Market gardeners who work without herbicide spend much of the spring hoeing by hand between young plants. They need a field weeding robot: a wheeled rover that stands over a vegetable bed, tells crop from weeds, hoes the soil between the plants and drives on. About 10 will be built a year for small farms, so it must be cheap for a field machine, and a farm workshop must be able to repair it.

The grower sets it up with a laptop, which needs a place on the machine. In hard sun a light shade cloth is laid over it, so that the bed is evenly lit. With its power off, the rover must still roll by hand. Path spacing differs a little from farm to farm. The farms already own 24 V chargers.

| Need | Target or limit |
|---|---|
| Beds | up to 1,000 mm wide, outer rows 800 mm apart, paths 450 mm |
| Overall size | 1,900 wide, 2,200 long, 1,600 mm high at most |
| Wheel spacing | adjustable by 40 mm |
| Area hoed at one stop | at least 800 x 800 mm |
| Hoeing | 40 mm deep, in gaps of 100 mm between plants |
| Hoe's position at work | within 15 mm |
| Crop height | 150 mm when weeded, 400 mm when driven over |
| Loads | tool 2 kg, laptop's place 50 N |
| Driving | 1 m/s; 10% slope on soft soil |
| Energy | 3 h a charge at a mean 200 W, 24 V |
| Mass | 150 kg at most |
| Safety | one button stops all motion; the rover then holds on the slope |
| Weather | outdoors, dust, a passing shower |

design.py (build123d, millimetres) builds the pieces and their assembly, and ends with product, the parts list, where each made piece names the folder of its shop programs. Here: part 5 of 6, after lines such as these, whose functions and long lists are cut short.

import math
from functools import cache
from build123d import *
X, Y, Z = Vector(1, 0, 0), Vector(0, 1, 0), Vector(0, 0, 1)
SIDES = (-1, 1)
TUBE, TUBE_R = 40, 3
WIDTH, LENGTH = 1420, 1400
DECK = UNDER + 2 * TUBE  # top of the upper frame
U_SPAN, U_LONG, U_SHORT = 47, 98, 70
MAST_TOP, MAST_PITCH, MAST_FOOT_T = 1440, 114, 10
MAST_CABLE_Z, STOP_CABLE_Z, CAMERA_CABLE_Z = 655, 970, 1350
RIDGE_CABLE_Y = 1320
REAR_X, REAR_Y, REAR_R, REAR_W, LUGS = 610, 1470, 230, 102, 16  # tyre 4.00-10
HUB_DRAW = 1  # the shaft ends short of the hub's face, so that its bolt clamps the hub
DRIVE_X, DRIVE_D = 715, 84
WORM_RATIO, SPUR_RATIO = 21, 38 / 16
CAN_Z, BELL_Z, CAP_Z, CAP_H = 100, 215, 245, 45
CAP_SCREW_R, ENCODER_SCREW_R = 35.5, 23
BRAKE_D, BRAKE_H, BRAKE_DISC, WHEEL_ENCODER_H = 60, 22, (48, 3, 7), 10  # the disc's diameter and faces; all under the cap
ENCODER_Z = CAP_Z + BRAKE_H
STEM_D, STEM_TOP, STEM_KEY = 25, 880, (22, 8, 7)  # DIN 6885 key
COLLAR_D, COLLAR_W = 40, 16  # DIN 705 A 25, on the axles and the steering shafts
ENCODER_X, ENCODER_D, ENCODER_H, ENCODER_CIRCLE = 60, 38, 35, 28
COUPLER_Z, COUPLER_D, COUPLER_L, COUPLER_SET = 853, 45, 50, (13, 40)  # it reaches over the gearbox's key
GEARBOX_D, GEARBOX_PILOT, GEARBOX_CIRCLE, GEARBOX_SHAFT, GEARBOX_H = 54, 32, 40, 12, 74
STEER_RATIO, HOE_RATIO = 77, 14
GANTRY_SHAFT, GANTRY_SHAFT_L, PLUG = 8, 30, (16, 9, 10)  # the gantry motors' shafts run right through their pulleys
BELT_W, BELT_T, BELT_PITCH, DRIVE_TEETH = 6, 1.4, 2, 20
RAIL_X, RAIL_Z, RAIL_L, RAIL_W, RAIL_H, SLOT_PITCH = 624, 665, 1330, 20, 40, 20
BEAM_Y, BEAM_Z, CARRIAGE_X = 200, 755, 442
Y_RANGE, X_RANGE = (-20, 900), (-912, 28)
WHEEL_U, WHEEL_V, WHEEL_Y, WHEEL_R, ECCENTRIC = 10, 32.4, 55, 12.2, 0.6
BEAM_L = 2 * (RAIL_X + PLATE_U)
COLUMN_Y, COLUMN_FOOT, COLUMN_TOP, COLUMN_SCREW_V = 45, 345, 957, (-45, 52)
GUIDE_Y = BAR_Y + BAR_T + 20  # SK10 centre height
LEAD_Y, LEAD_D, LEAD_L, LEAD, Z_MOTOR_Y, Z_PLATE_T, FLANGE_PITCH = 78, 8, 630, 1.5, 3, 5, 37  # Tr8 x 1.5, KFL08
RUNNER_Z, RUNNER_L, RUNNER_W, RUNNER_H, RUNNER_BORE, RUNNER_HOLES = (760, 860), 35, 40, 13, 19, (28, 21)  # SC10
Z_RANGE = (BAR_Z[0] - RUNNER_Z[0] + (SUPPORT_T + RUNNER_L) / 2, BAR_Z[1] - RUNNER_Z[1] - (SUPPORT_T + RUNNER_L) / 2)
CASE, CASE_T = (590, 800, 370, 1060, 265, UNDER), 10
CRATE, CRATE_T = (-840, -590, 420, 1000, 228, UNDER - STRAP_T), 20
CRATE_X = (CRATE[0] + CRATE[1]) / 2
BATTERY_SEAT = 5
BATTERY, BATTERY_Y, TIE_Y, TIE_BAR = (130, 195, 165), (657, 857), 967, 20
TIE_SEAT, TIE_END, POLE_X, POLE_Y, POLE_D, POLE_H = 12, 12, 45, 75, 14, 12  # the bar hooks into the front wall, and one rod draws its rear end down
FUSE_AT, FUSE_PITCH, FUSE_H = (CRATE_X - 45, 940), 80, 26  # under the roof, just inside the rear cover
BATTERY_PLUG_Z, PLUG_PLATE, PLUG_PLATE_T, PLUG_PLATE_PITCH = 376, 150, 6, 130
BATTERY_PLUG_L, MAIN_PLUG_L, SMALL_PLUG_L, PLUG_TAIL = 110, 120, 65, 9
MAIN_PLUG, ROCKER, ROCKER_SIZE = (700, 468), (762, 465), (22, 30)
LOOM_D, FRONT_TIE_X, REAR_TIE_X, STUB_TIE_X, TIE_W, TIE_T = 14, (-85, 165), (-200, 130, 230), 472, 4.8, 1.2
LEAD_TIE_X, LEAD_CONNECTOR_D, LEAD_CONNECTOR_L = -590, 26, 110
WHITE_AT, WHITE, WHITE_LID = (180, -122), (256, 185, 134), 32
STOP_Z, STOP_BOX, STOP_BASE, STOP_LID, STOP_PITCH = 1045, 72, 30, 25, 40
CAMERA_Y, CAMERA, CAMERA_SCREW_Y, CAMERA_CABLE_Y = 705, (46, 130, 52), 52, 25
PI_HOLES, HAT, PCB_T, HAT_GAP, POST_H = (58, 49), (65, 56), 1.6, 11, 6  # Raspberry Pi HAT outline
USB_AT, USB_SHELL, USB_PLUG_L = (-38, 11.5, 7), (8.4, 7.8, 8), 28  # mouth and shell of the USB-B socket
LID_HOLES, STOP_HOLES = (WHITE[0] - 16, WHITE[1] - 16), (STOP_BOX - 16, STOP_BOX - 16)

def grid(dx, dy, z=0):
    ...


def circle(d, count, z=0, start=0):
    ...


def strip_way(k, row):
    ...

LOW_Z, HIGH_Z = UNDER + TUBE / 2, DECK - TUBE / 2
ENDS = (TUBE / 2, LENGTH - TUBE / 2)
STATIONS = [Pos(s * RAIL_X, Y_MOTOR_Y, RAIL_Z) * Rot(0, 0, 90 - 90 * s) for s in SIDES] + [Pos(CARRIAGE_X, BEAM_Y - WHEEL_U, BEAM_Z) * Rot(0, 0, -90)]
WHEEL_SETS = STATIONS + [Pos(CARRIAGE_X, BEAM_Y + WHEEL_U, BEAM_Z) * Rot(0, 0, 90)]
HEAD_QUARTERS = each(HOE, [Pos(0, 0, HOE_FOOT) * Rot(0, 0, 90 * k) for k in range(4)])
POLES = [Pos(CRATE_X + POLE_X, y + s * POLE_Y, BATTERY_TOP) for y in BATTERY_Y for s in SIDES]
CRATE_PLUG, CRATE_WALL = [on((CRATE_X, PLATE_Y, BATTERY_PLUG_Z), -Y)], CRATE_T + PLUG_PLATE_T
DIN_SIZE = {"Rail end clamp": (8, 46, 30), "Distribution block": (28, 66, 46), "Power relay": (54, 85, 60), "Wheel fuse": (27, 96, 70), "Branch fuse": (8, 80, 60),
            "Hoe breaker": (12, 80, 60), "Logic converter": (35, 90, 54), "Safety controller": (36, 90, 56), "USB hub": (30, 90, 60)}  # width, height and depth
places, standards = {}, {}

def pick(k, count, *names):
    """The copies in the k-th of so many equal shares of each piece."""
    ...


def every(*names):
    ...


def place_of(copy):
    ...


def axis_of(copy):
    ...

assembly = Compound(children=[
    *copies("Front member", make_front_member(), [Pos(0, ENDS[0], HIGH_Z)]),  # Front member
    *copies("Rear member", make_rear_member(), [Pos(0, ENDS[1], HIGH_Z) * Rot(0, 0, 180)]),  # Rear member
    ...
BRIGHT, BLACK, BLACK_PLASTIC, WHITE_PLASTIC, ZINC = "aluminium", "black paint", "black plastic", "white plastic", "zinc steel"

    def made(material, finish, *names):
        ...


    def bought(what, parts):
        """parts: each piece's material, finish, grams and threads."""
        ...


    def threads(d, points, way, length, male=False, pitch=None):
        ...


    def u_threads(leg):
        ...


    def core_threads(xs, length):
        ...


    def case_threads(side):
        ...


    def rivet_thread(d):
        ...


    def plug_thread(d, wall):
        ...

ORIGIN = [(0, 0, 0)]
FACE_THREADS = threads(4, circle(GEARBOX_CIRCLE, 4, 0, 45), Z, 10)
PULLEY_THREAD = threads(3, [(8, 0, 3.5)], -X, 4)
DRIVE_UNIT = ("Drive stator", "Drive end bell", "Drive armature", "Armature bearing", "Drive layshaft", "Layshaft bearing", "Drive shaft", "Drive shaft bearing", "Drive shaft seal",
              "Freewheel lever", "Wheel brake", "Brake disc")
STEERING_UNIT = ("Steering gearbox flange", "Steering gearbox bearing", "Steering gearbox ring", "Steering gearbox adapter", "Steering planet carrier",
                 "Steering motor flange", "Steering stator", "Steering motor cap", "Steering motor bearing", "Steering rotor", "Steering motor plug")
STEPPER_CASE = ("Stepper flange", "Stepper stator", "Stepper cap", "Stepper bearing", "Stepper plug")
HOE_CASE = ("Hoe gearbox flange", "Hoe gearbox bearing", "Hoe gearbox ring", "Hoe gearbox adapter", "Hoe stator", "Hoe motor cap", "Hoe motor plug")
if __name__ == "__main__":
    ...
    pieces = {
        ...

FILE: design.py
        **made("pine", "pine", "Shelf lip"),
        **made("FR4", "green plastic", "Interface board"),
        **bought("square U-bolt M6, 41 x 98", {"Frame U-bolt": ("steel", ZINC, 54, u_threads(U_LONG))}),
        **bought("square U-bolt M6, 41 x 70", {name: ("steel", ZINC, 42, u_threads(U_SHORT)) for name in ("Mast U-bolt", "Post U-bolt", "Shelf U-bolt")}),
        **bought("blind rivet nut M5, knurled, reduced head", {"Rivet nut": ("steel", ZINC, 1.5, rivet_thread(5))}),
        **bought("blind rivet nut M4, knurled, reduced head", {"Small rivet nut": ("steel", ZINC, 1, rivet_thread(4))}),
        **bought("spacer 8.4 x 12 x 37", {"Crush sleeve": ("aluminium", BRIGHT, 6)}),
        **bought("ribbed tube insert 40 x 40 with M5 thread", {"Mast plug": ("PA6", BLACK_PLASTIC, 14, threads(5, ORIGIN, -Z, 12))}),
        **bought("brushed DC wheelchair motor 24 V 250 W, suppressed, with 50:1 worm and spur gearbox, 50 rpm, freewheel lever and spring-applied brake 24 V 0.4 A 1.5 N m", {
            "Left gear case": ("aluminium", BRIGHT, 1250, case_threads(-1)), "Right gear case": ("aluminium", BRIGHT, 1250, case_threads(1)),
            "Drive stator": ("steel", BLACK, 1500),
            "Drive end bell": ("aluminium", BRIGHT, 300, threads(4, circle(2 * CAP_SCREW_R, 2, CAP_Z), -Z, 12)), "Freewheel lever": ("steel", "dark red paint", 25),
            "Wheel brake": ("steel", ZINC, 330, threads(3, circle(2 * ENCODER_SCREW_R, 2, BRAKE_H, 90), -Z, 8)), "Brake disc": ("steel", "dark grey paint", 25),
            "Drive armature": ("steel", "copper", 1500), "Armature bearing": ("steel", "steel", 19), "Drive layshaft": ("steel", "brass", 300), "Layshaft bearing": ("steel", "steel", 19),
            "Drive shaft": ("steel", "steel", 720, threads(8, [(0, 0, REAR_X - DRIVE_X + HUB_DRAW)], Z, 20)), "Drive shaft bearing": ("steel", "steel", 69), "Drive shaft seal": ("steel", BLACK_PLASTIC, 8)}),
        **bought("incremental encoder kit 500 lines, 5 V, bore 8", {"Wheel encoder": ("PC", BLACK_PLASTIC, 15), "Wheel encoder disc": ("aluminium", BRIGHT, 4)}),
        **bought("parallel key DIN 6885 A 6 x 6 x 50", {"Hub key": ("steel", "steel", 14)}),
        **bought("parallel key DIN 6885 A 8 x 7 x 22", {"Shaft key": ("steel", "steel", 9)}),
        **bought("hardened thick washer DIN 6340 M8", {"Hub washer": ("steel", ZINC, 11)}),
        **bought("large washer ISO 7093 M5", {"Hanger washer": ("steel", ZINC, 1.5)}),
        **bought("support washer DIN 988 S 25 x 35 x 2", {"Thrust washer": ("stainless steel 304", "stainless steel", 7)}),
        **bought("wheel with lugged pneumatic tyre 4.00-10, four holes", {"Rear rim": ("steel", "#aab4bc paint", 2100), "Rear tyre": ("rubber", "black rubber", 3000)}),
        **bought("wheel with pneumatic tyre 4.00-4 and ball bearings, bore 25", {"Front rim": ("PP", "grey plastic", 260), "Front tyre": ("rubber", "black rubber", 1050), "Front wheel bearing": ("steel", "steel", 42)}),
        **bought("flanged polymer plain bearing 25 x 28 x 21", {"Post bush": ("acetal (POM)", "grey plastic", 5)}),
        **bought("set collar DIN 705 A 25", {name: ("stainless steel 304", "stainless steel", 92, threads(8, [(COLLAR_D / 2, 0, COLLAR_W / 2)], -X, 7.5)) for name in ("Axle collar", "Shaft collar")}),
        **bought("keyed steel sleeve coupling 25 / 12, 45 x 50", {"Coupler": ("steel", "blackened steel", 480, [
            thread for d, z in zip((STEM_D, GEARBOX_SHAFT), COUPLER_SET) for thread in threads(6, [(-COUPLER_D / 2, 0, z)], X, (COUPLER_D - d) / 2)])}),
        **bought("closed toothed belt GT2, 6 x 232", {"Encoder belt": ("rubber", "black rubber", 2)}),
        **bought("closed toothed belt GT2, 6 x 190", {"Z belt": ("rubber", "black rubber", 2)}),
        **bought("absolute magnetic encoder 12 bit, 5 V, 38 mm", {"Steering encoder": ("aluminium", "dark grey paint", 85, threads(3, circle(ENCODER_CIRCLE, 3), Z, 7)), "Steering encoder shaft": ("steel", "steel", 15),
                                                                  "Steering encoder plug": ("PA6", BLACK_PLASTIC, 2)}),
        **bought("NEMA 23 stepper motor 2.8 A 1.0 N m with 77:1 planetary gearbox", {
            "Steering gearbox flange": ("aluminium", BRIGHT, 90, FACE_THREADS), "Steering gearbox bearing": ("steel", "steel", 22), "Steering gearbox ring": ("steel", "blackened steel", 290),
            "Steering gearbox adapter": ("aluminium", BRIGHT, 45), "Steering planet carrier": ("steel", "steel", 340), "Steering motor flange": ("aluminium", BRIGHT, 60),
            "Steering stator": ("steel", BLACK, 380), "Steering motor cap": ("aluminium", BRIGHT, 55), "Steering motor bearing": ("steel", "steel", 8), "Steering rotor": ("steel", "steel", 170),
            "Steering motor plug": ("PA6", BLACK_PLASTIC, 2)}),
        **bought("NEMA 23 stepper motor 2.8 A 1.0 N m, shaft 8 x 30", {
            "Stepper flange": ("aluminium", "dark grey paint", 60), "Stepper stator": ("steel", BLACK, 380), "Stepper cap": ("aluminium", "dark grey paint", 55),
            "Stepper bearing": ("steel", "steel", 8), "Stepper rotor": ("steel", "steel", 180), "Stepper plug": ("PA6", "#b8cc38 plastic", 2)}),
        **bought("V-rail extrusion 20 x 40, anodised, ends tapped M5", {"Y rail": ("aluminium", BRIGHT, 1350, core_threads([0], RAIL_L))}),
        **bought("V-rail extrusion 40 x 40, black anodised, ends tapped M5", {"Beam": ("aluminium", BLACK, 2300, core_threads([-WHEEL_U, WHEEL_U], BEAM_L))}),
        **bought("slotted extrusion 20 x 40, anodised, ends tapped M5", {"Column": ("aluminium", BRIGHT, 520, core_threads([0], COLUMN_TOP - COLUMN_FOOT))}),
        **bought("slot nut M5", {name: ("steel", ZINC, 2, threads(5, [(0, 0, -1.8)], -Z, 4)) for name in ("Belt clamp slot nut", "Column slot nut", "Bar slot nut", "Controller slot nut")}),
        **bought("V-wheel with two 625 ball bearings", {"V-wheel": ("acetal (POM)", BLACK_PLASTIC, 9), "V-wheel inner race": ("steel", "steel", 3)}),
        **bought("smooth belt idler on two ball bearings", {"Idler": ("steel", "steel", 7), "Idler inner race": ("steel", "steel", 3)}),
        **bought("spacer 5.1 x 10 x 3", {"V-wheel spacer": ("aluminium", BRIGHT, 0.5)}),
        **bought("shim ring DIN 988 5 x 10 x 1", {"V-wheel shim": ("steel", "steel", 0.5)}),
        **bought("spacer 5.1 x 8 x 14", {name: ("aluminium", BRIGHT, 1.3) for name in ("Idler spacer", "Belt clamp sleeve")}),
        **bought("eccentric spacer M5 x 3", {"Eccentric spacer": ("steel", "steel", 2)}),
        # Each open belt is one length, clamped on its rail; the bight that it makes over the pulley travels with the motor. Only the teeth in mesh are drawn
        **bought("open toothed belt GT2, 6 wide, steel cords", {"Belt bight": ("rubber", "black rubber", 1), "Y belt": ("rubber", "black rubber", 14), "X belt": ("rubber", "black rubber", 14)}),
        **bought("GT2 pulley 20 teeth, bore 8", {name: ("aluminium", BRIGHT, 5, PULLEY_THREAD) for name in ("Belt pulley", "Z motor pulley", "Z screw pulley")}),
        **bought("lever microswitch 20 x 10, 24 V 1 A", {"Home switch": ("PBT-GF30", BLACK_PLASTIC, 2), "Home switch lever": ("stainless spring steel 301", "stainless steel", 0.2)}),
        **bought("nylon cable bush for a 22 mm hole", {"Mast cable bush": ("PA6", BLACK_PLASTIC, 0.5)}),
        **bought("nylon cable bush for a 12 mm hole", {"Small cable bush": ("PA6", BLACK_PLASTIC, 0.2)}),
        **bought("nylon cable bush for a 7 mm hole", {"Beam cable bush": ("PA6", BLACK_PLASTIC, 0.1)}),
        **bought("self-adhesive terminal strip, 8 ways, 16 A", {"Terminal strip": ("PA6", "orange plastic", 19)}),
        **bought("USB-B plug", {"USB plug": ("PVC", BLACK_PLASTIC, 7)}),
        **bought("sleeve grommet for a 26 mm hole", {"Controller grommet": ("rubber EPDM", "black rubber", 4)}),
        **bought("self-adhesive foam tape 10 x 3", {"Lid gasket": ("rubber EPDM", "black rubber", 8)}),
        **bought("cable drag chain 18 x 30", {"X drag chain": ("PA6", BLACK_PLASTIC, 270), "X drag chain end": ("PA6", BLACK_PLASTIC, 3), "Y drag chain": ("PA6", BLACK_PLASTIC, 250),
                                              "Y drag chain bend": ("PA6", BLACK_PLASTIC, 30)}),
        **bought("shaft support SK10 with clamp screw", {"Shaft support": ("aluminium", BRIGHT, 24)}),
        **bought("hardened and ground guide shaft 10 h6 x 600", {"Guide shaft": ("steel", "chrome", 370)}),
        **bought("linear bearing unit SC10 with polymer liner", {
            "Linear bearing block": ("aluminium", BRIGHT, 58, threads(5, [(x, RUNNER_H, z) for x, z, _ in grid(*RUNNER_HOLES)], -Y, 12)), "Linear bearing": ("acetal (POM)", "#d8c860 plastic", 9)}),
        **bought("flange ball bearing KFL08", {"Flange bearing": ("zinc", ZINC, 28), "Flange bearing insert": ("steel", "steel", 8, threads(3, [(0, 6, 13.6)], -Y, 2))}),
        **bought("lead screw Tr8 x 1.5 x 630 with anti-backlash nut", {"Lead screw": ("stainless steel 304", "stainless steel", 205), "Lead nut": ("brass", "brass", 18)}),
        **bought("sealed ball bearing 6807-2RS", {"Hoe bearing outer ring": ("steel", "steel", 17), "Hoe bearing inner ring": ("steel", "steel", 13)}),
        **bought("V-ring seal V-35A", {"Hoe V-ring": ("rubber NBR", "black rubber", 2)}),
        "Hoe circlip": {"bought": "circlip DIN 471 35 x 1.5", "material": "spring steel", "finish": "blackened steel", "grams": 4, "flexible": True},
        **bought("brushed DC motor 24 V 80 W 4200 rpm, suppressed, with 14:1 planetary gearbox", {
            "Hoe gearbox flange": ("aluminium", BRIGHT, 90, FACE_THREADS), "Hoe gearbox bearing": ("steel", "steel", 22), "Hoe gearbox ring": ("steel", "blackened steel", 290),
            "Hoe gearbox adapter": ("aluminium", BRIGHT, 25), "Hoe planet carrier": ("steel", "steel", 280), "Hoe stator": ("steel", BLACK, 430), "Hoe motor cap": ("aluminium", BRIGHT, 30),
            "Hoe armature": ("steel", "copper", 330), "Hoe motor plug": ("PA6", BLACK_PLASTIC, 2)}),
        **bought("sealed lead battery 12 V 35 Ah", {"Battery": ("ABS", BLACK_PLASTIC, 10500)}),
        **bought("insulating boot for a battery pole", {"Black pole boot": ("rubber", "black rubber", 4), "Red pole boot": ("rubber", "red plastic", 4)}),
        **bought("fuse holder with 80 A bolt-down fuse, 32 V", {"Main fuse": ("PA6", "red plastic", 60)}),
        **bought("round battery connector, 2 poles 80 A, with wide flange", {"Battery connector": ("PA6", BLACK_PLASTIC, 210, plug_thread(40, CRATE_WALL))}),
        **bought("round battery connector, 2 poles 80 A", {"Supply connector": ("PA6", BLACK_PLASTIC, 180, plug_thread(40, CASE_T))}),
        **bought("keyed round connector IP68, 8 poles, 4 of them 30 A, each pair with a coding of its own", {"Round connector": ("PA6", BLACK_PLASTIC, 45, plug_thread(20, CASE_T))}),
        **bought("lock nut M40 x 1.5", {"Power connector nut": ("PA6", BLACK_PLASTIC, 4, threads(40, ORIGIN, Z, 5))}),
        **bought("lock nut M20 x 1.5", {"Connector nut": ("PA6", BLACK_PLASTIC, 2, threads(20, ORIGIN, Z, 5))}),
        **bought("lock nut M16 x 1.5", {name: ("PA6", "grey plastic", 1, threads(16, ORIGIN, Z, 5)) for name in ("Gland nut", "Encoder gland nut", "Controller gland nut")}),
        **bought("splash-proof rocker switch 22 x 30, 24 V 16 A", {"Rocker switch": ("PA6", BLACK_PLASTIC, 16)}),
        **bought("DIN rail TS35 x 7.5 x 500", {"DIN rail": ("steel", ZINC, 170)}),
        **bought("DIN rail end clamp", {"Rail end clamp": ("PA6", "grey plastic", 10)}),
        **bought("clip-on distribution block 125 A", {"Distribution block": ("PA6", "blue plastic", 70)}),
        **bought("clip-on power relay 100 A, coil 24 V, with auxiliary contact, arc and reverse protection", {"Power relay": ("PA6", "light grey plastic", 350)}),
        **bought("clip-on fuse holder with 14 x 51 fuse, 50 A", {"Wheel fuse": ("PA6", WHITE_PLASTIC, 100)}),
        **bought("clip-on fuse terminal with blade fuse, 32 V, to 30 A", {"Branch fuse": ("PA6", WHITE_PLASTIC, 25)}),
        **bought("clip-on electronic circuit breaker 24 V 5 A, limiting at 14 A", {"Hoe breaker": ("PA6", "light grey plastic", 60)}),
        **bought("clip-on DC converter 24 V to 24 V, 30 W", {"Logic converter": ("PC", "dark grey plastic", 120)}),
        **bought("clip-on programmable logic controller 24 V", {"Safety controller": ("PC", "light grey plastic", 130)}),
        **bought("clip-on USB hub, 4 ports, 24 V", {"USB hub": ("PC", BLACK_PLASTIC, 150)}),
        **bought("panel-mount USB status display with microcontroller, 5 V", {"Status display": ("PC", "dark blue plastic", 80)}),
        **bought("single-board computer 85 x 56, 5 V 7 W", {"Main computer": ("FR4", "green plastic", 46)}),
        **bought("audio amplifier HAT with 24 V to 5 V converter", {"Amplifier board": ("FR4", BLACK_PLASTIC, 30)}),
        **bought("nylon spacer 2.7 x 5 x 11", {"Board spacer": ("PA6", WHITE_PLASTIC, 0.2)}),
        **bought("fan 30 x 30 x 10, 5 V 0.6 W", {"Fan": ("PBT-GF30", BLACK_PLASTIC, 8)}),
        **bought("microcontroller board, Uno outline, 5 V USB", {"Microcontroller board": ("FR4", "#0b7f8c plastic", 25)}),
        **bought("microcontroller board with three-channel stepper driver shield, 24 V 2.5 A", {"Gantry controller board": ("FR4", "#0b7f8c plastic", 70)}),
        **bought("self-adhesive relay module, input 5 V, contact 30 V 30 A", {"Hoe relay": ("PC", "blue plastic", 18)}),
        **bought("dual H-bridge motor driver 24 V 2 x 60 A, with current limit", {"Wheel motor driver": ("aluminium", BRIGHT, 240)}),
        **bought("stepper driver 24 V 4.2 A", {"Steering driver": ("aluminium", BLACK, 280)}),
        **bought("junction box 256 x 185, IP65, base", {"Steering box": ("ABS", WHITE_PLASTIC, 560, threads(4, grid(*LID_HOLES, WHITE[2]), -Z, 14))}),
        **bought("junction box 256 x 185, IP65, lid", {"Steering box lid": ("ABS", WHITE_PLASTIC, 300)}),
        **bought("stop station base 72 x 72", {"Stop box": ("PC", "light grey plastic", 50, threads(3, grid(*STOP_HOLES, STOP_BASE), -Z, 12))}),
        **bought("stop station lid with latching mushroom switch, 24 V 3 A", {"Stop box lid": ("PC", "#f0b020 plastic", 45), "Emergency stop button": ("PC", "#e8402c plastic", 60)}),
        **bought("single-board computer 65 x 30 with Wi-Fi and RJ45 socket, 5 V 2 W", {"Camera computer": ("FR4", "green plastic", 18)}),
        **bought("potted DC converter 24 V to 5 V, 10 W", {"Camera converter": ("ABS", BLACK_PLASTIC, 20)}),
        **bought("camera module 8 Mpixel, 3.3 V", {"Camera": ("FR4", BLACK_PLASTIC, 4)}),
        **{name: {"bought": "cable tie 4.8 x 300", "material": "PA6", "finish": BLACK_PLASTIC, "grams": 2, "flexible": True} for name in ("Front cable tie", "Rear cable tie")},
        **{name: {"bought": "cable tie 4.8 x 370", "material": "PA6", "finish": BLACK_PLASTIC, "grams": 2, "flexible": True} for name in ("Stub cable tie", "Connector tie")},
        "Laptop": {"bought": "laptop 15 inch", "material": "ABS", "finish": "#242c36 plastic", "grams": 1900, "prop": True},
        "Game controller": {"bought": "wireless game controller", "material": "ABS", "finish": "#e04848 plastic", "grams": 210, "prop": True},
    }

    pieces["Home switch lever"]["flexible"] = True

    # Bodies and joints

    HANDS = ("left", "right")
    bodies, joints, couples, drives = {"frame": ["Front member-1"]}, [], [], []

    def hinge(name, base, members, **more):
        """A body that turns about the z axis of its first copy."""
        bodies[name] = members
        joints.append({"name": name, "type": "hinge", "on": base, "moves": name, "at": list(place_of(members[0]).position), "axis": axis_of(members[0]), **more})

    def slide(name, base, members, at, axis, travel):
        bodies[name] = members
        joints.append({"name": name, "type": "slide", "on": base, "moves": name, "at": at, "axis": axis, "range": list(travel)})

    def geared(follower, driver, ratio, *between):
        couples.append({"follows": follower, "drive": driver, "ratio": ratio, "between": list(between), "unit": True})

    def drive(joint, fixed, moving, rated, peak, speed, brake=False):
        drives.append({"joint": joint, "by": [fixed, moving], "rated": rated, "peak": peak, "speed": speed, "brake": brake})

    for k, hand in enumerate(HANDS):
        n = k + 1
        wheel, steering = f"{hand} rear wheel", f"{hand} steering"
        hinge(wheel, "frame", pick(k, 2, "Rear tyre", "Rear rim", "Hub", "Hub key", "Hub washer", "Hub bolt", "Wheel bolt", "Wheel nut", "Drive shaft"))
        hinge(f"{hand} layshaft", "frame", pick(k, 2, "Drive layshaft"))
        hinge(f"{hand} armature", "frame", pick(k, 2, "Drive armature", "Brake disc", "Wheel encoder disc"))
        geared(f"{hand} layshaft", wheel, -SIDES[k] * SPUR_RATIO, f"Drive layshaft-{n}", f"Drive shaft-{n}")
        geared(f"{hand} armature", f"{hand} layshaft", WORM_RATIO, f"Drive armature-{n}", f"Drive layshaft-{n}")
        drive(wheel, f"Drive stator-{n}", f"Drive armature-{n}", 36, 65, 297, brake=True)  # at 14 A, and at the driver's limit of 25 A; the gearing passes 75%, and the brake holds 75 N m
        hinge(steering, "frame", pick(k, 2, "Steering shaft", "Fork crown", "Fork leg", "Thrust washer", "Front axle", "Axle spacer", "Axle collar", "Axle set screw", "Front wheel bearing",
                                      "Shaft collar", "Collar set screw", "Shaft pulley", "Shaft pulley screw", "Shaft key", "Coupler", "Coupler set screw", "Steering planet carrier")
              + [f"Pulley insert-{2 * k + 1}"], range=[-90, 90])  # the controller's limits; there is no hard stop
        hinge(f"{hand} front wheel", steering, pick(k, 2, "Front rim", "Front tyre"))
        hinge(f"{hand} steering rotor", "frame", pick(k, 2, "Steering rotor"))
        hinge(f"{hand} steering encoder", "frame", pick(k, 2, "Steering encoder shaft", "Encoder pulley", "Encoder pulley screw") + [f"Pulley insert-{2 * k + 2}"])
        geared(f"{hand} steering rotor", steering, STEER_RATIO, f"Steering rotor-{n}", f"Steering planet carrier-{n}")
        couples.append({"follows": f"{hand} steering encoder", "drive": steering, "between": [f"Encoder pulley-{n}", f"Shaft pulley-{n}"], "belt": f"Encoder belt-{n}"})
        drive(steering, f"Steering stator-{n}", f"Steering rotor-{n}", 20, 40, 45)

    WHEEL_PARTS, IDLER_PARTS = ("V-wheel inner race", "V-wheel shim", "V-wheel spacer", "Eccentric spacer", "V-wheel screw", "V-wheel nut"), ("Idler inner race", "Idler spacer", "Idler washer", "Idler screw", "Belt bight")
    SWITCH, Z_MOTOR_FIXING = ("Home switch", "Home switch lever"), ("Z motor screw", "Z motor washer", "Z motor nut")

    def station(k):
        return pick(k, 4, *WHEEL_PARTS, *STEPPER_CASE) + (pick(k, 3, *IDLER_PARTS, "Stepper screw") if k < 3 else every(*Z_MOTOR_FIXING))

    slide("gantry", "frame", every("Beam", "End plate", "Beam cable bush", "Beam screw", "X belt", "X tension rod", "Chain ledge", "Ledge screw", "Long ledge screw", "Ledge nut", "Chain riser", "Riser screw", "Chain tray", "Tray screw", "X drag chain", "Y drag chain bend")
          + station(0) + station(1) + pick(2, 3, "Belt clamp", "Belt clamp slot nut", "Belt clamp screw", "Belt clamp sleeve", "Tension insert", "Tension nut") + pick(1, 3, *SWITCH) + pick(1, 2, "Home switch screw") + every("Chain screw")[:4],
          [0, BEAM_Y, RAIL_Z], [0, 1, 0], Y_RANGE)
    slide("carriage", "gantry", every("Carriage", "Column", "Column slot nut", "Column screw", "Guide bar", "Bar slot nut", "Bar screw", "Shaft support", "Support screw", "Guide shaft",
                                      "Column foot", "Column head", "Column end screw", "Flange bearing", "Flange screw", "Z belt", "Tow arm", "Tow arm screw", "X drag chain end") + every("Chain screw")[6:] + station(2) + station(3),
          [CARRIAGE_X, BEAM_Y, BEAM_Z], [1, 0, 0], X_RANGE)
    slide("lift", "carriage", every("Slide plate", "Linear bearing block", "Linear bearing", "Runner pad", "Runner screw", "Lead nut", "Lead nut screw", "Holder nut", "Nut holder", "Holder screw", "Z switch screw",
                                    "Bearing clamp", "Motor clamp", "Clamp washer", "Clamp screw", "Coupling guard", "Guard screw", "Hoe bearing outer ring", *HOE_CASE, "Hoe gearbox screw") + pick(2, 3, *SWITCH),
          [CARRIAGE_X, BEAM_Y + GUIDE_Y, RUNNER_Z[0]], [0, 0, 1], Z_RANGE)  # the slide's whole stroke; the blades meet level soil at -137
    hinge("hoe", "lift", every("Hoe tube", "Hoe spindle", "Spindle set screw", "Hoe planet carrier", "Hoe coupling", "Coupling set screw", "Hoe bolt", "Hoe nut", "Hoe bearing inner ring", "Hoe V-ring", "Hoe circlip",
                               "Hoe head", "Hoe blade", "Blade screw", "Blade nut", "Hoe head washer", "Hoe head bolt", "Hoe head nut"))
    hinge("hoe armature", "lift", every("Hoe armature"))
    geared("hoe armature", "hoe", HOE_RATIO, "Hoe armature-1", "Hoe planet carrier-1")

    BELT_TURN = 360 / (DRIVE_TEETH * BELT_PITCH)  # degrees of the motor a millimetre
    for k, (name, base, sense) in enumerate((("left Y rotor", "gantry", -1), ("right Y rotor", "gantry", 1), ("X rotor", "carriage", 1))):
        hinge(name, base, [f"Stepper rotor-{k + 1}", f"Belt pulley-{k + 1}", f"Pulley set screw-{k + 1}"])
        couples.append({"follows": name, "drive": base, "ratio": sense * BELT_TURN, "between": [f"Belt pulley-{k + 1}", f"Belt bight-{k + 1}"]})
        for idler in pick(k, 3, "Idler"):
            hinge(idler.lower(), base, [idler])
    for k, (base, rail) in enumerate((("gantry", "Y rail-1"), ("gantry", "Y rail-2"), ("carriage", "Beam-1"), ("carriage", "Beam-1"))):
        for wheel in pick(k, 4, "V-wheel"):
            hinge(wheel.lower(), base, [wheel])
            couples.append({"follows": wheel.lower(), "drive": base, "friction": True, "between": [wheel, rail]})
    hinge("lead screw", "carriage", every("Lead screw", "Flange bearing insert", "Flange set screw", "Z screw pulley") + ["Pulley set screw-5"])
    hinge("Z rotor", "carriage", ["Stepper rotor-4", "Z motor pulley-1", "Pulley set screw-4"])
    geared("lead screw", "lift", -360 / LEAD, "Lead screw-1", "Lead nut-1")
    couples.append({"follows": "Z rotor", "drive": "lead screw", "between": ["Z motor pulley-1", "Z screw pulley-1"], "belt": "Z belt-1"})
    drive("gantry", "Stepper stator-2", "Stepper rotor-2", 90, 140, 127)  # the two motors are wired in series, so each takes the full 2.5 A and gives this alone, wherever the hoe stands
    drive("carriage", "Stepper stator-3", "Stepper rotor-3", 90, 140, 127)
    drive("lift", "Stepper stator-4", "Stepper rotor-4", 300, 600, 20)
    drive("hoe", "Hoe stator-1", "Hoe armature-1", 2, 6, 1800)  # at 4.5 A, and at its breaker's limit

    joins = [[f"{a}-1", f"{b}-1", "weld"] for a in ("Front member", "Rear member") for b in ("Left side tube", "Right side tube")]  # all welds are TIG
    joins += [["Front mast-1", "Mast foot-1", "weld"], ["Rear mast-1", "Mast foot-2", "weld"]]
    joins += [["Front mast-1", "Mast plug-1", "press"], ["Rear mast-1", "Mast plug-2", "press"]]  # the plugs grip by their ribs, which are not drawn
    for k in (0, 1):
        n = k + 1
        joins += [[f"{a}-{n}", f"{b}-{n}", "weld"] for a, b in (("Lower side tube", "Front stub"), ("Lower side tube", "Rear stub"), ("Lower side tube", "Drive leg"), ("Rear stub", "Drive leg"),
                                                                ("Drive leg", "Motor plate"), ("Fork crown", "Steering shaft"))]
        joins += [["Ridge-1", f"Ridge plate-{n}", "weld"], [f"Drive armature-{n}", f"Wheel encoder disc-{n}", "press"]]  # the disc's hub has a set screw of its own
        joins += [[f"Fork crown-{n}", leg, "weld"] for leg in pick(k, 2, "Fork leg")]
        joins += [[f"Post-{n}", insert, "glue"] for insert in pick(k, 2, "Post insert")]  # epoxy
        joins += [[f"Post-{n}", f"Post sleeve-{n}", "clamp"], [f"Shaft pulley-{n}", f"Pulley insert-{2 * k + 1}", "press"], [f"Encoder pulley-{n}", f"Pulley insert-{2 * k + 2}", "press"]]  # knurled inserts are set hot
        joins += [[f"Bearing clamp-{n}", f"Hoe bearing outer ring-{n}", "press"], ["Hoe spindle-1", f"Hoe bearing inner ring-{n}", "press"]]
    joins += [[a, b, "press"] for a, b in zip(every("Post insert"), every("Post bush"))]
    joins += [[f"Belt clamp-{n}", insert, "press"] for n, insert in zip((2, 4, 5), every("Tension insert"))]
    joins += [[battery, boot, "press"] for battery, boot in zip(every("Battery") * 2, every("Black pole boot", "Red pole boot"))]
    joins += [[board, plug, "press"] for board, plug in zip(every("Microcontroller board", "Gantry controller board"), every("USB plug"))]  # held by the socket's shell
    joins += [[support, f"Guide shaft-{k % 2 + 1}", "clamp"] for k, support in enumerate(every("Shaft support"))]
    WALLS = (["Front member-1"] * 2 + ["Rear member-1"] * 2) * 2 + every("Left side tube", "Right side tube") * 3 + every("Lower side tube") * 4 + ["Ridge-1"] + ["Front mast-1"] * 2 + ["Ridge-1"] * 2
    joins += [[wall, nut, "crimp"] for wall, nut in zip(WALLS, every("Rivet nut", "Small rivet nut"))]
    DIN_MODULES = tuple(DIN_SIZE)
    joins += [["DIN rail-1", module, "clamp"] for module in every(*DIN_MODULES)]
    joins += [["Computer carrier-1", insert, "press"] for insert in every("Carrier insert")]

    joins += [[f"{end} member-1", tie, "tie"] for end in ("Front", "Rear") for tie in every(f"{end} cable tie")] + [["Front member-1", tie, "tie"] for tie in every("Stub cable tie")]
    joins += [["Rear member-1", "Connector tie-1", "tie"]]
    joins += [[wall, bush, "press"] for wall, bush in zip(every("Front mast", "Rear mast") * 2 + every("Ridge") * 2 + every("End plate"), every("Mast cable bush", "Small cable bush", "Beam cable bush"))]
    joins += [["Electronics box rear-1", "Status display-1", "snap"], ["Electronics box front-1", "Rocker switch-1", "snap"], ["Electronics box front-1", "Electronics box blank-1", "glue"]]
    joins += [["Controller case-1", "Controller grommet-1", "press"], ["Hoe spindle-1", "Hoe V-ring-1", "press"], ["Hoe spindle-1", "Hoe circlip-1", "clamp"]]
    joins += [["Steering box-1", "Terminal strip-1", "glue"], ["Controller case-1", "Hoe relay-1", "glue"], ["Camera housing-1", "Camera converter-1", "glue"]]  # adhesive pads
    joins += [["Electronics box lid-1", "Lid gasket-1", "glue"], ["Shelf-1", "Shelf lip-1", "glue"], ["Shelf-1", "Laptop-1", "rests"], ["Steering box lid-1", "Game controller-1", "rests"]]

    # Order of assembly. Set screws, studs and all screws that run in metal without a lock nut are fitted with medium thread lock, but for those of the two plastic boxes.

    def put(names, way=Z, travel=60):
        return [{"put": names, "from": list(way), "travel": travel}]

    def singly(names, way=Z, travel=60):
        return [step for name in names for step in put([name], way, travel)]

    def through(names, *moves):
        return [{"put": names, "path": [list(move) for move in moves]}]

    def fit(names, sense=1, travel=None):
        """Each copy goes in along its own z axis, like a screw or a nut."""
        steps = {}
        for copy in names:
            name = copy.rpartition("-")[0]
            size = standards.get(name, {}).get("bought", "").partition("x")[2]
            steps.setdefault((name, tuple(sense * v for v in axis_of(copy)), travel or (float(size) + 2 if size else 22)), []).append(copy)
        return [step for (_, way, far), members in steps.items() for step in put(members, way, far)]

    def group(name, steps, way=Z, travel=100):
        return [{"group": name, "steps": steps}, *put([f"@{name}"], way, travel)]

    def threaded(names):
        return [{"put": names, "in_place": "threaded"}]

    def lower_frame(k):
        return (put(pick(k, 2, "Lower side tube")) + singly(pick(k, 2, "Front stub", "Rear stub"), -SIDES[k] * X) + put(pick(k, 2, "Drive leg"), -Z) + put(pick(k, 2, "Motor plate"), Y))

    def rear_drive(k):
        out = SIDES[k] * X
        cap = put(pick(k, 2, "Encoder cap")) + fit(pick(k, 2, "Encoder gland", "Encoder gland nut"), travel=45)
        motor = (put([f"{HANDS[k].title()} gear case-1"] + pick(k, 2, *DRIVE_UNIT)) + put(pick(k, 2, "Wheel encoder", "Wheel encoder disc")) + fit(pick(k, 2, "Wheel encoder screw"))
                 + group(f"{HANDS[k]} encoder cap", cap) + fit(pick(k, 2, "Encoder cap screw", "Hub key")))
        wheel = put(pick(k, 2, "Rear rim", "Rear tyre")) + put(pick(k, 2, "Hub"), out) + fit(pick(k, 2, "Wheel bolt", "Wheel nut"))
        return (group(f"{HANDS[k]} gearmotor", motor, Y) + fit(pick(k, 2, "Drive bolt", "Leg bolt"), travel=65) + group(f"{HANDS[k]} rear wheel", wheel, -out) + fit(pick(k, 2, "Hub washer", "Hub bolt"), travel=90))

    def steering_unit(k):
        def own(*names):
            return pick(k, 2, *names)

        fork = put(own("Fork crown")) + fit(own("Fork leg")) + put(own("Steering shaft"))
        post = put(own("Post")) + put(own("Post sleeve"), Z, 80) + fit(own("Post insert", "Post bush"), -1, 35)
        encoder = put(own("Encoder shelf")) + put(own("Steering encoder", "Steering encoder shaft", "Steering encoder plug")) + fit(own("Steering encoder screw")) + put(own("Encoder pulley"), -Z) + fit(own("Pulley insert")[1:] + own("Encoder pulley screw"))
        motor = put(own("Motor block")) + put(own(*STEERING_UNIT)) + fit(own("Steering gearbox screw"))
        steps = (group(f"{HANDS[k]} fork", fork) + put(own("Front rim", "Front tyre", "Front wheel bearing"), -Z, 200) + put(own("Axle spacer"), -Z, 200) + put(own("Front axle"), X, 240)
                 + put(own("Axle collar")[:1], -X) + put(own("Axle collar")[1:], X) + fit(own("Axle set screw")) + put(own("Thrust washer"), Z, 500)
                 + group(f"{HANDS[k]} post", post, Z, 500) + put(own("Shaft collar"), Z, 80) + fit(own("Collar set screw")) + put(own("Shaft pulley")) + fit(own("Pulley insert")[:1] + own("Shaft pulley screw"))
                 + group(f"{HANDS[k]} encoder", encoder) + threaded(own("Encoder belt")) + fit(own("Shaft key")) + put(own("Coupler")) + fit(own("Coupler set screw")[:1])
                 + group(f"{HANDS[k]} steering motor", motor) + fit(own("Coupler set screw")[1:], travel=30) + fit(own("Head plate", "Head screw", "Head bolt", "Head nut")))
        return (put(own("Post plate"), -Y) + fit(own("Crush sleeve"), travel=40) + fit(own("Post plate washer", "Post plate bolt", "Post plate nut")) + group(f"{HANDS[k]} steering unit", steps, -Y, 200)
                + fit(own("Post U-bolt"), travel=75) + fit(own("Post washer", "Post nut")))

    def wheel_set(k):
        """Inside the carriage the wheels and nuts come in through its open ends."""
        steps = []
        for i in range(4):
            n, spacer = 4 * k + i + 1, f"{('V-wheel spacer', 'Eccentric spacer')[i // 2]}-{2 * k + i % 2 + 1}"
            inward, along = -Vector(axis_of(f"V-wheel-{n}")), WHEEL_SETS[k].y_axis.direction * SIDES[i % 2] * 50
            steps += (through([spacer], inward * 4, along) + through([f"V-wheel shim-{n}"], along) + through([f"V-wheel-{n}", f"V-wheel inner race-{n}"], along) + fit([f"V-wheel screw-{n}"])
                      + through([f"V-wheel nut-{n}"], inward * 10.2, along))
        return steps

    def idlers(k):
        steps = []
        for n in (2 * k + 1, 2 * k + 2):
            along = STATIONS[k].y_axis.direction * SIDES[(n - 1) % 2] * 90
            steps += through([f"Idler spacer-{n}"], along) + through([f"Idler-{n}", f"Idler inner race-{n}"], along) + through([f"Idler washer-{n}"], along) + fit([f"Idler screw-{n}"], travel=50)
        return steps

    def belt_motor(k):
        motor = put(pick(k, 4, *STEPPER_CASE, "Stepper rotor")) + fit([f"Belt pulley-{k + 1}", f"Pulley set screw-{k + 1}"])
        return group(f"belt motor {k + 1}", motor, axis_of(f"Stepper rotor-{k + 1}")) + fit(pick(k, 3, "Stepper screw"))

    def belt(k, run):
        tensioner = f"Belt clamp-{(2, 4, 5)[k]}"
        rod = put([tensioner]) + fit([f"Tension insert-{k + 1}", every("Y tension rod", "X tension rod")[k]], travel=12)
        return (group(f"tensioner {k + 1}", rod) + put([clamp for clamp in pick(k, 3, "Belt clamp") if clamp != tensioner]) + threaded([run, f"Belt bight-{k + 1}"])
                + fit(pick(k, 3, "Belt clamp sleeve", "Belt clamp screw")))

    def end_plate(k):
        return put([f"End plate-{k + 1}"]) + fit([f"Beam cable bush-{k + 1}"]) + idlers(k) + wheel_set(k) + belt_motor(k)

    def column_end(k, plate):
        steps = put([plate]) + put(pick(k, 2, "Flange bearing", "Flange bearing insert"), (Z, -Z)[k]) + fit(pick(k, 2, "Flange screw"))
        return group(plate.lower(), steps, (-Z, Z)[k]) + fit(pick(k, 2, "Column end screw")) + fit(pick(k, 2, "Flange set screw"), travel=40)

    z_slide = (put(every("Slide plate")) + put(every("Runner pad"), -Y) + put(every("Linear bearing block", "Linear bearing"), -Y) + fit(every("Runner screw")) + put(pick(2, 3, *SWITCH), -Y)
               + fit(every("Z switch screw")) + put(every("Nut holder"), -Y) + fit(every("Holder screw")) + put(every("Lead screw", "Lead nut"), Z, 560) + fit(every("Lead nut screw", "Holder nut"))
               + put(every("Guide shaft"), Z, 560) + put(pick(0, 2, "Shaft support"), -Z) + put(pick(1, 2, "Shaft support")) + put(every("Guide bar"), -Y) + fit(every("Support screw")))
    column = put(every("Column")) + singly(every("Column slot nut")[:2] + pick(0, 2, "Bar slot nut"), -Z, 400) + singly(every("Column slot nut")[2:] + pick(1, 2, "Bar slot nut"), Z, 200)
    z_axis = (z_slide + group("column", column, -Y) + fit(every("Bar screw")) + column_end(0, "Column foot-1") + column_end(1, "Column head-1")
              + put(pick(3, 4, *STEPPER_CASE, "Stepper rotor"), -Z) + fit(every(*Z_MOTOR_FIXING)) + put(every("Z motor pulley", "Z screw pulley"))
              + fit(every("Pulley set screw")[3:]) + threaded(every("Z belt")))
    hoe_motor = put(every("Motor clamp")) + put(every(*HOE_CASE, "Hoe planet carrier", "Hoe armature")) + fit(every("Hoe gearbox screw")) + put(every("Hoe coupling"), -Z) + fit(every("Coupling set screw"))
    hoe_head = put(every("Hoe head")) + fit(every("Blade nut")) + [step for blade, quarter in zip(every("Hoe blade"), HEAD_QUARTERS) for step in put([blade], quarter.x_axis.direction, 30)] + fit(every("Blade screw"))

    def hoe_bearing(k):
        """The bearing is pressed into its clamp, and then both down the spindle."""
        steps = put([f"Bearing clamp-{k + 1}"]) + put(pick(k, 2, "Hoe bearing outer ring", "Hoe bearing inner ring"), (-Z, Z)[k])
        return group(f"hoe bearing {k + 1}", steps, Z, 170)

    hoe = (put(every("Hoe spindle")) + hoe_bearing(0) + put(every("Hoe V-ring"), Z, 150) + hoe_bearing(1) + put(every("Hoe circlip")) + put(every("Hoe tube"), -Z, 180)
           + group("hoe motor", hoe_motor) + fit(every("Hoe bolt", "Hoe nut", "Spindle set screw")) + group("hoe head", hoe_head, -Z) + fit(every("Hoe head washer", "Hoe head bolt", "Hoe head nut")))
    carriage = (put(every("Carriage")) + idlers(2) + wheel_set(2) + wheel_set(3) + group("Z axis", z_axis, Y) + fit(every("Column screw"), travel=75) + belt_motor(2)
                + group("hoe", hoe, Y) + fit(every("Clamp washer", "Clamp screw")) + put(every("Coupling guard"), Y, 80) + fit(every("Guard screw"))
                + put(every("Tow arm"), -Y) + fit(every("Tow arm screw")))

    def rail(k):
        nuts = pick(k, 3, "Belt clamp slot nut")
        return put([f"Y rail-{k + 1}"], Y, 320) + put(nuts[:1], -Y, 120) + put(nuts[1:], Y, 140) + belt(k, f"Y belt-{k + 1}")

    gantry = (put(every("Beam")) + group("carriage", carriage, X, 300) + put(["Belt clamp slot nut-5"], -X, 120) + put(["Belt clamp slot nut-6"], X, 120) + belt(2, "X belt-1")
              + put(pick(1, 3, *SWITCH)) + fit(pick(1, 2, "Home switch screw"))
              + group("left end plate", end_plate(0), -X) + group("right end plate", end_plate(1), X) + fit(every("Beam screw")) + rail(0) + rail(1)
              + put(pick(0, 3, *SWITCH), -X) + fit(pick(0, 2, "Home switch screw")) + put(["Controller slot nut-1"], Y, 170) + put(["Controller slot nut-2"], Y)
              + put(every("Chain ledge"), -Y) + fit(every("Ledge screw", "Long ledge screw", "Ledge nut")) + put(every("Chain tray"), -Y) + fit(every("Tray screw")) + put(every("Chain riser"), -Y) + fit(every("Riser screw"))
              + put(every("X drag chain", "X drag chain end"), Z, 140) + fit(every("Chain screw")[:2] + every("Chain screw")[6:]) + put(every("Rail bracket")[::2], -Y) + put(every("Rail bracket")[1::2], Y) + fit(every("Rail screw", "Tension nut"))
              + put(every("Controller case"), -X) + fit(every("Controller case screw"), travel=70) + fit(every("Controller gland", "Controller grommet")) + through(every("Controller gland nut"), -Y * 12, -X * 60)
              + group("gantry board", put(every("Gantry controller board")) + fit(["USB plug-3"]), -X) + fit(pick(2, 3, "Board screw"))
              + put(every("Hoe relay"), -X) + group("controller lid", put(every("Controller lid")) + fit(pick(1, 2, "Fan", "Fan screw")), -X) + fit(every("Controller lid screw")))

    battery_front = put(every("Battery box front")) + put(every("Connector plate"), -Y) + fit(every("Connector plate screw")) + fit(["Battery connector-1", "Power connector nut-1"], travel=40)
    battery_box = (put(every("Battery box strap"), -Z) + fit(every("Strap screw")) + put(every("Battery box top"), -Z) + fit(every("Strap bolt", "Strap washer", "Strap nut", "Main fuse", "Fuse screw"))
                   + group("battery box front", battery_front, -Y) + put(["Battery box side-1"], X) + put(["Battery box side-2"], -X) + put(every("Battery box floor"), -Z) + fit(every("Battery box screw")))

    def battery(k):
        """It comes in through the box's open end, over the edge of its seat."""
        steps = put([f"Battery-{k + 1}"]) + fit(pick(k, 2, "Black pole boot", "Red pole boot"))
        return [{"group": f"battery {k + 1}", "steps": steps}, *through([f"@battery {k + 1}"], Z * (BATTERY_SEAT + 1), Y * (CRATE[3] + 110 - BATTERY_Y[k]), -X * 220)]

    batteries = (battery(0) + battery(1) + through(every("Tie bar"), Y * (TIE_SEAT + 2), Z * 70, -X * 15, Y * 545) + fit(every("Tie rod"), -1, 235)
                 + fit(every("Tie washer", "Tie nut")) + through(every("Tie wing nut"), Z * 22, Y * 60) + put(every("Battery box cover"), Y) + fit(every("Cover screw")))

    computer = (put(every("Computer carrier")) + fit(every("Carrier insert", "Main computer")) + fit(pick(0, 2, "Board spacer")) + fit(every("Amplifier board")) + fit(pick(1, 2, "Board spacer"))
                + fit(every("Interface board", "Stack screw")) + fit(every("Computer hood"), travel=70) + fit(every("Hood screw") + pick(0, 2, "Fan", "Fan screw")))
    wheel_board = put(every("Board carrier")) + fit(["Microcontroller board-1", "USB plug-1"] + pick(0, 3, "Board screw"))
    din_rail = (put(every("Electronics box back")) + put(every("DIN rail"), X) + fit(every("DIN rail screw", "DIN rail nut")) + singly(["Rail end clamp-1"] + every(*DIN_MODULES[1:]), Y, 500)
                + group("computer", computer, Y, 200) + group("wheel board", wheel_board, Y, 120) + put(["Rail end clamp-2"], Y)
                + put(every("Electronics box floor"), -Z) + fit(pick(0, 2, "Box back screw")) + put(every("Wheel motor driver"), X, 150) + fit(every("Wheel driver screw")))
    case_front = put(every("Electronics box front")) + fit(every("Electronics box blank", "Supply connector", "Rocker switch") + ["Power connector nut-2"] + every("Round connector")[:2] + every("Connector nut")[:2], travel=30)
    case_rear = put(every("Electronics box rear")) + fit(every("Round connector")[2:] + every("Connector nut")[2:] + every("Status display"), travel=30)
    electronics = (put(every("Electronics box top"), -Z) + fit(every("Hanger washer", "Hanger screw")) + group("DIN rail", din_rail, -X, 220) + fit(pick(1, 2, "Box back screw"))
                   + group("box front", case_front, -Y) + group("box rear", case_rear, Y) + fit(every("Box end screw")) + group("box lid", put(every("Electronics box lid")) + put(every("Lid gasket"), -X), X, 60) + fit(every("Box lid screw")))

    def mast(k, name):
        return group(name.lower(), put([f"Mast foot-{k + 1}"]) + put([f"{name}-1"])) + fit(pick(k, 2, "Mast U-bolt"), travel=75) + fit(pick(k, 2, "Mast nut"), travel=30)

    camera_lid = put(every("Camera lid")) + put(every("Camera")) + fit(every("Camera screw"))
    ridge = put(every("Ridge")) + fit(every("Ridge plate"), -1) + fit(pick(1, 2, "Small cable bush", "Small rivet nut") + every("Rivet nut")[-1:])
    canopy = (mast(0, "Front mast") + mast(1, "Rear mast") + group("ridge", ridge) + fit(every("Ridge screw"), travel=55) + put(every("Mast plug")) + fit(every("Mast cable bush") + pick(0, 2, "Small cable bush", "Small rivet nut"))
              + fit(every("Camera housing", "Camera housing screw")) + put(every("Camera computer"), -Z) + fit(every("Camera computer screw")) + put(every("Camera converter"), -Z)
              + group("camera", camera_lid, -Z) + fit(every("Camera lid screw"))
              + fit(every("Stop box") + ["Gland-5", "Gland nut-5"], travel=12) + fit(every("Stop box screw"), travel=45) + put(every("Stop box lid", "Emergency stop button"), -Y) + fit(every("Stop lid screw")))
    board = put(every("Shelf")) + put(every("Shelf lip"), -Y)
    shelf = (group("shelf", board, -Y) + fit(every("Shelf U-bolt"), travel=75) + fit(every("Shelf washer", "Shelf nut")) + put(every("Steering box"))
             + put(every("Steering driver", "Terminal strip") + ["Microcontroller board-2"], Z, 140) + fit(["USB plug-2"], travel=10) + fit(every("Steering driver screw") + pick(1, 3, "Board screw") + every("Gland")[:4] + every("Gland nut")[:4], travel=18)
             + fit(every("Steering box lid", "Steering lid screw")))

    order = (put(["Front member-1"]) + put(every("Left side tube"), -X) + put(every("Right side tube"), X) + put(every("Rear member"), Y)
             + group("left lower frame", lower_frame(0), -Z) + group("right lower frame", lower_frame(1), -Z)
             + fit(every("Rivet nut")[:-1]) + put(every("Clamp plate"), -Z) + fit(every("Frame U-bolt"), travel=105) + fit(every("Frame nut"))
             + battery_box + batteries + electronics + rear_drive(0) + rear_drive(1)
             + group("gantry", gantry, Z, 700) + fit(every("Rail foot washer", "Rail foot screw")) + put(every("Y drag chain"), X) + put(every("Y drag chain bend"), -Y) + fit(every("Chain screw")[2:6])
             + steering_unit(0) + steering_unit(1) + canopy
             + [{"put": every("Front cable tie", "Rear cable tie", "Stub cable tie", "Connector tie"), "in_place": "tied"}] + shelf
             + put(every("Hoop"), Z, 900) + fit(every("Hoop screw", "Hoop stud", "Hoop wing nut")) + put(every("Laptop", "Game controller")))

    # Cables

    RED, BLUE, GREY, SHEATH = "red plastic", "#3c9be0 plastic", "grey plastic", "black rubber"

    def cable(d, finish, *way):
        """way: corner points, rounded to three diameters; a body's name holds for the points after it."""
        owners, points, body = [], [], "frame"
        for item in way:
            if isinstance(item, str):
                body = item
            else:
                owners.append(body)
                points.append(Vector(item))
        ahead = [(b - a).normalized() for a, b in zip(points, points[1:])]
        room = [(b - a).length for a, b in zip(points, points[1:])]
        stops = [(owners[0], points[0], ahead[0])]
        for k in range(1, len(ahead)):
            lead = 3.3 * d * math.tan(math.radians(ahead[k - 1].get_angle(ahead[k])) / 2)
            lead = min(max(lead, d), room[k - 1] * (0.49 if k > 1 else 0.98), room[k] * (0.49 if k < len(ahead) - 1 else 0.98))
            stops += [(owners[k], points[k] - ahead[k - 1] * lead, ahead[k - 1]), (owners[k], points[k] + ahead[k] * lead, ahead[k])]
        stops.append((owners[-1], points[-1], ahead[-1]))
        return {"d": d, "finish": finish, "through": [[owner, [round(v, 2) for v in at], [round(v, 3) for v in heading]] for owner, at, heading in stops]}

    def pole(k):
        return POLES[k].position + Z * POLE_H

    def bridge(d, finish, a, b, out=26):
        """A wire between two terminals, each a point and the way that it faces."""
        return cable(d, finish, a[0], a[0] + a[1] * out, b[0] + b[1] * out, b[0])

    def terminal(copy, side, along=0):
        _, height, depth = DIN_SIZE[copy.rpartition("-")[0]]
        return (place_of(copy) * Pos(-side * 0.38 * height, along, 0.7 * depth)).position, X

    def port(copy, *at):
        return (place_of(copy) * Pos(*at)).position, place_of(copy).z_axis.direction

    def under_hood(copy, *at):
        return port(copy, *at)[0], -Z

    def socket(copy, aside=0):
        at, way = port(copy, 0, 0, -CASE_T - PLUG_TAIL)
        return at + X * aside, -way

    def plug(k):
        return port(f"Round connector-{k}", 0, 0, SMALL_PLUG_L)[0]

    def mouth(k, out, aside=0):
        return port(f"Gland-{k}", aside, 0, out)[0]

    INLET, FUSE_FACE = Vector(CRATE_X, CRATE[2] + 2 * CRATE_T + PLUG_TAIL, BATTERY_PLUG_Z), port("Main fuse-1", 0, 0, FUSE_H)[0]
    battery_wires = [
        bridge(6, SHEATH, (pole(1), Z), (pole(2), Z), 32), cable(6, RED, pole(3), pole(3) + Z * 40, FUSE_FACE + Vector(45, 20, -19), FUSE_FACE + Vector(0, 20, -30), FUSE_FACE + Y * 20),
        cable(6, RED, FUSE_FACE - Y * 20, FUSE_FACE + Vector(0, -20, -30), INLET + Vector(-45, 60, 73), INLET + Vector(-4, 45, 0), INLET - X * 4),
        cable(6, SHEATH, pole(0), pole(0) + Z * 35, INLET + Vector(45, 60, 79), INLET + Vector(4, 45, 0), INLET + X * 4)]

    PLUS, MINUS, RELAY, CONVERTER, SAFETY, HUB = "Distribution block-1", "Distribution block-2", "Power relay-1", "Logic converter-1", "Safety controller-1", "USB hub-1"
    ROCKER_BACK = port("Rocker switch-1", 0, 0, -24)[0]
    box_wires = [bridge(*wire) for wire in (
        (6, RED, socket("Supply connector-1", -4), terminal(PLUS, 1, -8), 34), (6, SHEATH, socket("Supply connector-1", 4), terminal(MINUS, 1, -8), 44),
        (3, RED, socket("Round connector-1", -2), terminal("Branch fuse-4", -1), 84), (3, RED, terminal("Branch fuse-4", 1), terminal(PLUS, 1), 76),
        (3, SHEATH, socket("Round connector-1", 2), terminal(MINUS, -1, -8), 50),
        (6, RED, terminal(PLUS, 1, 8), terminal(RELAY, 1, -4), 40), (6, RED, terminal(RELAY, -1, 4), terminal("Wheel fuse-1", 1), 44),
        (4, RED, terminal(RELAY, -1, -4), terminal("Branch fuse-1", 1), 62), (3, RED, terminal(RELAY, -1, 20), terminal("Hoe breaker-1", 1), 36), (3, RED, terminal("Hoe breaker-1", -1), socket("Round connector-5", 2), 104),
        (3, RED, (ROCKER_BACK + Vector(5, 0, 7), Y), terminal(SAFETY, 1, -4), 120), (3, RED, terminal(SAFETY, 1, 4), terminal(RELAY, 1, 20), 50),
        (3, RED, terminal(RELAY, -1, -20), socket("Round connector-6", -3), 88), (3, SHEATH, terminal(MINUS, -1, 8), socket("Round connector-6", 3), 118),
        (4, RED, terminal(RELAY, -1, 12), terminal("Branch fuse-2", 1), 54), (3, RED, terminal(PLUS, -1, 8), terminal("Branch fuse-3", 1), 66),
        (3, RED, terminal("Branch fuse-3", -1), (ROCKER_BACK - Z * 7, Y), 110), (3, RED, (ROCKER_BACK + Z * 7, Y), terminal(CONVERTER, 1, -8), 100),
        (3, SHEATH, terminal(MINUS, 1, 8), terminal(CONVERTER, 1, 8), 70), (4, GREY, terminal(CONVERTER, -1, -8), terminal(SAFETY, -1, -4)),
        (4, GREY, terminal(CONVERTER, -1), terminal(HUB, -1), 34), (4, GREY, terminal(CONVERTER, -1, 8), under_hood("Amplifier board-1", 22, -23, 5), 75),
        (4, GREY, terminal(CONVERTER, 1), socket("Round connector-7"), 80), (3, GREY, terminal(SAFETY, 1, -12), socket("Round connector-2", -2), 60),
        (3, GREY, socket("Round connector-2"), terminal(RELAY, -1, -12), 30), (4, GREY, terminal(SAFETY, -1, 12), under_hood("Interface board-1", 28, 0, 8), 60),
        (6, RED, terminal("Wheel fuse-1", -1), port("Wheel motor driver-1", -20, 37, 20), 50), (6, SHEATH, terminal(MINUS, -1, 8), port("Wheel motor driver-1", -7, 37, 20), 76),
        (8, SHEATH, port("Wheel motor driver-1", 7, 37, 20), socket("Round connector-4"), 40), (8, SHEATH, port("Wheel motor driver-1", 20, 37, 20), socket("Round connector-3"), 40),
        (5, SHEATH, terminal("Branch fuse-2", -1), socket("Round connector-5"), 96), (4, SHEATH, terminal("Branch fuse-1", -1), socket("Round connector-2", 2), 46),
        (4, GREY, terminal(HUB, -1, 8), under_hood("Main computer-1", 54, 0, 9), 40), (4, GREY, terminal(HUB, 1), (port("Status display-1", 0, 0, -24)[0], -Y), 84),
        (4, GREY, port("Microcontroller board-1", 20, 24, 13), port("Wheel motor driver-1", 0, -37, 28)),
        (4, GREY, terminal(HUB, 1, -8), socket("Round connector-5", -4), 92), (3, GREY, terminal(HUB, -1, -8), socket("Round connector-2", -4), 66),
        (4, BLUE, port("Microcontroller board-1", 0, 24, 13), socket("Round connector-6"), 30),
        (3, SHEATH, terminal(RELAY, 1, 12), terminal(CONVERTER, 1, 14), 36), (4, SHEATH, terminal(MINUS, -1), socket("Round connector-5", 4), 110), (4, SHEATH, terminal(MINUS, 1), socket("Round connector-2", 4), 56),
        (3, GREY, terminal(RELAY, -1, -12), terminal(SAFETY, -1, 4), 47))]
    box_wires += [cable(1.5, finish, port("Fan-1", 15, y, 5)[0], port("Fan-1", 54, y, 5)[0], port("Interface board-1", 54, y + 12, 16)[0], port("Interface board-1", 27, y + 12, 16)[0],
                        port("Interface board-1", 27, y + 12, 7)[0]) for finish, y in ((RED, 1.5), (SHEATH, 4))]
    box_wires += [bridge(4, GREY, port("Microcontroller board-2", x, 24, 13), port(f"Steering driver-{k + 1}", 0, -26, 44), 40 - 14 * k) for k, x in enumerate((20, 0))]
    box_wires += [bridge(2.5, (RED, SHEATH)[way], port(f"Steering driver-{k + 1}", 6 * way - 15, 24, 44), port("Terminal strip-1", *strip_way(way, 1)), 60 - 20 * k + 6 * way) for k in (0, 1) for way in (0, 1)]
    HUB_PORT, (WHEEL_USB, STEERING_USB) = terminal(HUB, 1, 8)[0], [port(plug, 0, 0, USB_PLUG_L)[0] for plug in every("USB plug")[:2]]
    box_wires += [cable(4, GREY, HUB_PORT, HUB_PORT + X * 25, HUB_PORT + Vector(25, 0, 60), WHEEL_USB + Z * 30, WHEEL_USB),
                  cable(4, GREY, port("Terminal strip-1", *strip_way(6, 1))[0], port("Terminal strip-1", 20, 4, 38)[0], STEERING_USB + Vector(0, 15, 22), STEERING_USB + Y * 15, STEERING_USB)]

    BEHIND, LOOM_Z = TUBE + 22, DECK - TUBE - 16
    front_looms = [
        cable(LOOM_D, SHEATH, port("Battery connector-1", 0, 0, BATTERY_PLUG_L)[0], (CRATE_X, 250, BATTERY_PLUG_Z), (-600, BEHIND, 545), (-290, BEHIND, LOOM_Z), (-215, ENDS[0], LOOM_Z),
              (215, ENDS[0], LOOM_Z), (290, BEHIND, LOOM_Z), (540, BEHIND, 545), (MAIN_PLUG[0], 170, MAIN_PLUG[1]), port("Supply connector-1", 0, 0, MAIN_PLUG_L)[0]),
        cable(9, SHEATH, plug(2), plug(2) - Y * 70, (560, BEHIND + 18, 520), (290, BEHIND + 14, 545), (210, 34, 540), (60, 34, 540), (60, 90, 560), (mouth(3, 0).X, 90, 590),
              mouth(3, 115), mouth(3, -38), port("Terminal strip-1", 4, -4, 55)[0], port("Terminal strip-1", *strip_way(4, -1))[0]),
        cable(6, SHEATH, (0, -17, STOP_Z - 10), mouth(5, 75), (55, 0, 925), (70, ENDS[0], STOP_CABLE_Z), (0, ENDS[0], STOP_CABLE_Z), (0, ENDS[0] + 4, MAST_CABLE_Z), (0, -20, MAST_CABLE_Z),
              (42, -20, MAST_CABLE_Z), (42, 28, 670), mouth(1, 60), mouth(1, -28), port("Terminal strip-1", -12, 4, 70)[0], port("Terminal strip-1", *strip_way(2, 1))[0])]
    for k, (s, gland) in enumerate(zip(SIDES, (2, 4))):
        rise = [mouth(gland, 112), mouth(gland, 112) - Z * 98, (s * 400, BEHIND - 4, 590), (s * 595, BEHIND - 4, 590), (s * 592, 16, 730), (s * 552, 14, 830), (s * 545, 14, 930)]
        end = port(f"Steering motor plug-{k + 1}", 0, 0, PLUG[2])[0]
        # The conduit ends beside the motor, and the bare lead makes the bend into its plug.
        arch = [(s * 548, 22, 1005), (s * 570, 34, 1050)] if s < 0 else [(s * 565, 44, 988)]
        curl = [(s * 578, 38, 1066), end + Vector(0, 66, 34), end + Y * 66] if s < 0 else [end + Y * 58]
        front_looms += [
            cable(16, BLACK_PLASTIC, mouth(gland, 25), *rise, *arch),
            cable(5, SHEATH, arch[-1], *curl, end),
            cable(5, SHEATH, port(f"Steering driver-{k + 1}", 10, 32, 40)[0], mouth(gland, -30, -2), mouth(gland, 25, -2)),
            cable(4, GREY, port("Microcontroller board-2", -8 + 12 * k, -24, 13)[0], port("Microcontroller board-2", -8 + 12 * k, -24, 55)[0], mouth(gland, -32, 3), mouth(gland, 25, 3)),
            cable(4, SHEATH, (s * 554, 14, 825), *[port(f"Steering encoder plug-{k + 1}", 0, 0, out)[0] for out in (30, PLUG[2])])]

    def along_rear(k, z, x):
        """From a plug under the rear member and along its back."""
        return [plug(k), plug(k) + Y * 70, (x, 1320, 505), (x, LENGTH + 16, 512), (x - 90, LENGTH + 14, z)]

    def brushes(s):
        return [(s * 795, 1385, 490), (s * (DRIVE_X + 30), REAR_Y - 30, REAR_R + BELL_Z + 15)]

    def into_cap(s):
        return [(s * DRIVE_X, REAR_Y - 45, 600), (s * DRIVE_X, REAR_Y, 600), (s * DRIVE_X, REAR_Y, REAR_R + ENCODER_Z + WHEEL_ENCODER_H)]

    CONTROL_END = port("Gantry controller board-1", -14, 0, 22)[0]
    IN_LINE = Vector(LEAD_TIE_X, LENGTH + LEAD_CONNECTOR_D / 2 + 1, LOW_Z + 8)
    rear_looms = [
        cable(9, SHEATH, plug(3), plug(3) + Y * 60, *brushes(1)),
        cable(9, SHEATH, *along_rear(4, 582, 590), (-260, LENGTH + 14, 582), IN_LINE + X * 130, IN_LINE - X * 90, (-760, LENGTH + 10, 550), *brushes(-1)),
        cable(LEAD_CONNECTOR_D, BLACK_PLASTIC, *[IN_LINE + X * s * LEAD_CONNECTOR_L / 2 for s in SIDES]),  # the lead's keyed in-line connector, 30 A
        cable(9, SHEATH, plug(5), plug(5) + Y * 130, (500, 1300, 490), (500, 1335, 655), (520, LENGTH + 20, 660), *[port("Controller gland-1", 0, 0, out)[0] for out in (90, -15)]),
        *[cable(2.5, finish, port("Controller gland-1", 3, y, -8)[0], port("Controller gland-1", 20, y, -22)[0], CONTROL_END + Vector(-5, 0, 12 + y)) for finish, y in ((RED, -1.5), (SHEATH, 1.5))],
        cable(5, BLUE, plug(6) + X * 2, plug(6) + Vector(2, 70, 0), (735, 1340, 500), (735, LENGTH + 25, 505), *into_cap(1)),
        cable(5, BLUE, *along_rear(6, 592, 610), (-640, LENGTH + 14, 592), *into_cap(-1)),
        cable(5, BLUE, *along_rear(7, 598, 630), (100, LENGTH + 14, 598), (0, LENGTH + 45, MAST_CABLE_Z), (0, ENDS[1], MAST_CABLE_Z), (0, ENDS[1], CAMERA_CABLE_Z), (0, RIDGE_CABLE_Y, CAMERA_CABLE_Z),
              (0, RIDGE_CABLE_Y, MAST_TOP - 20), (0, CAMERA_Y + CAMERA_CABLE_Y, MAST_TOP - 20), (0, CAMERA_Y + CAMERA_CABLE_Y, MAST_TOP - TUBE - 19), (0, CAMERA_Y + 9, MAST_TOP - TUBE - 19)),
        *[bridge(1.5, finish, port("Camera converter-1", x, y, 10), port("Camera computer-1", x, 34 + y * 1.2, 15), 5) for finish, x in ((RED, -2), (SHEATH, 2)) for y in (-20, -12)],
        cable(0.5, WHITE_PLASTIC, port("Camera computer-1", 0, -26, PCB_T)[0], port("Camera computer-1", 0, -26, 22)[0], port("Camera-1", 0, -13, -12)[0], port("Camera-1", 0, -13, -PCB_T)[0])]
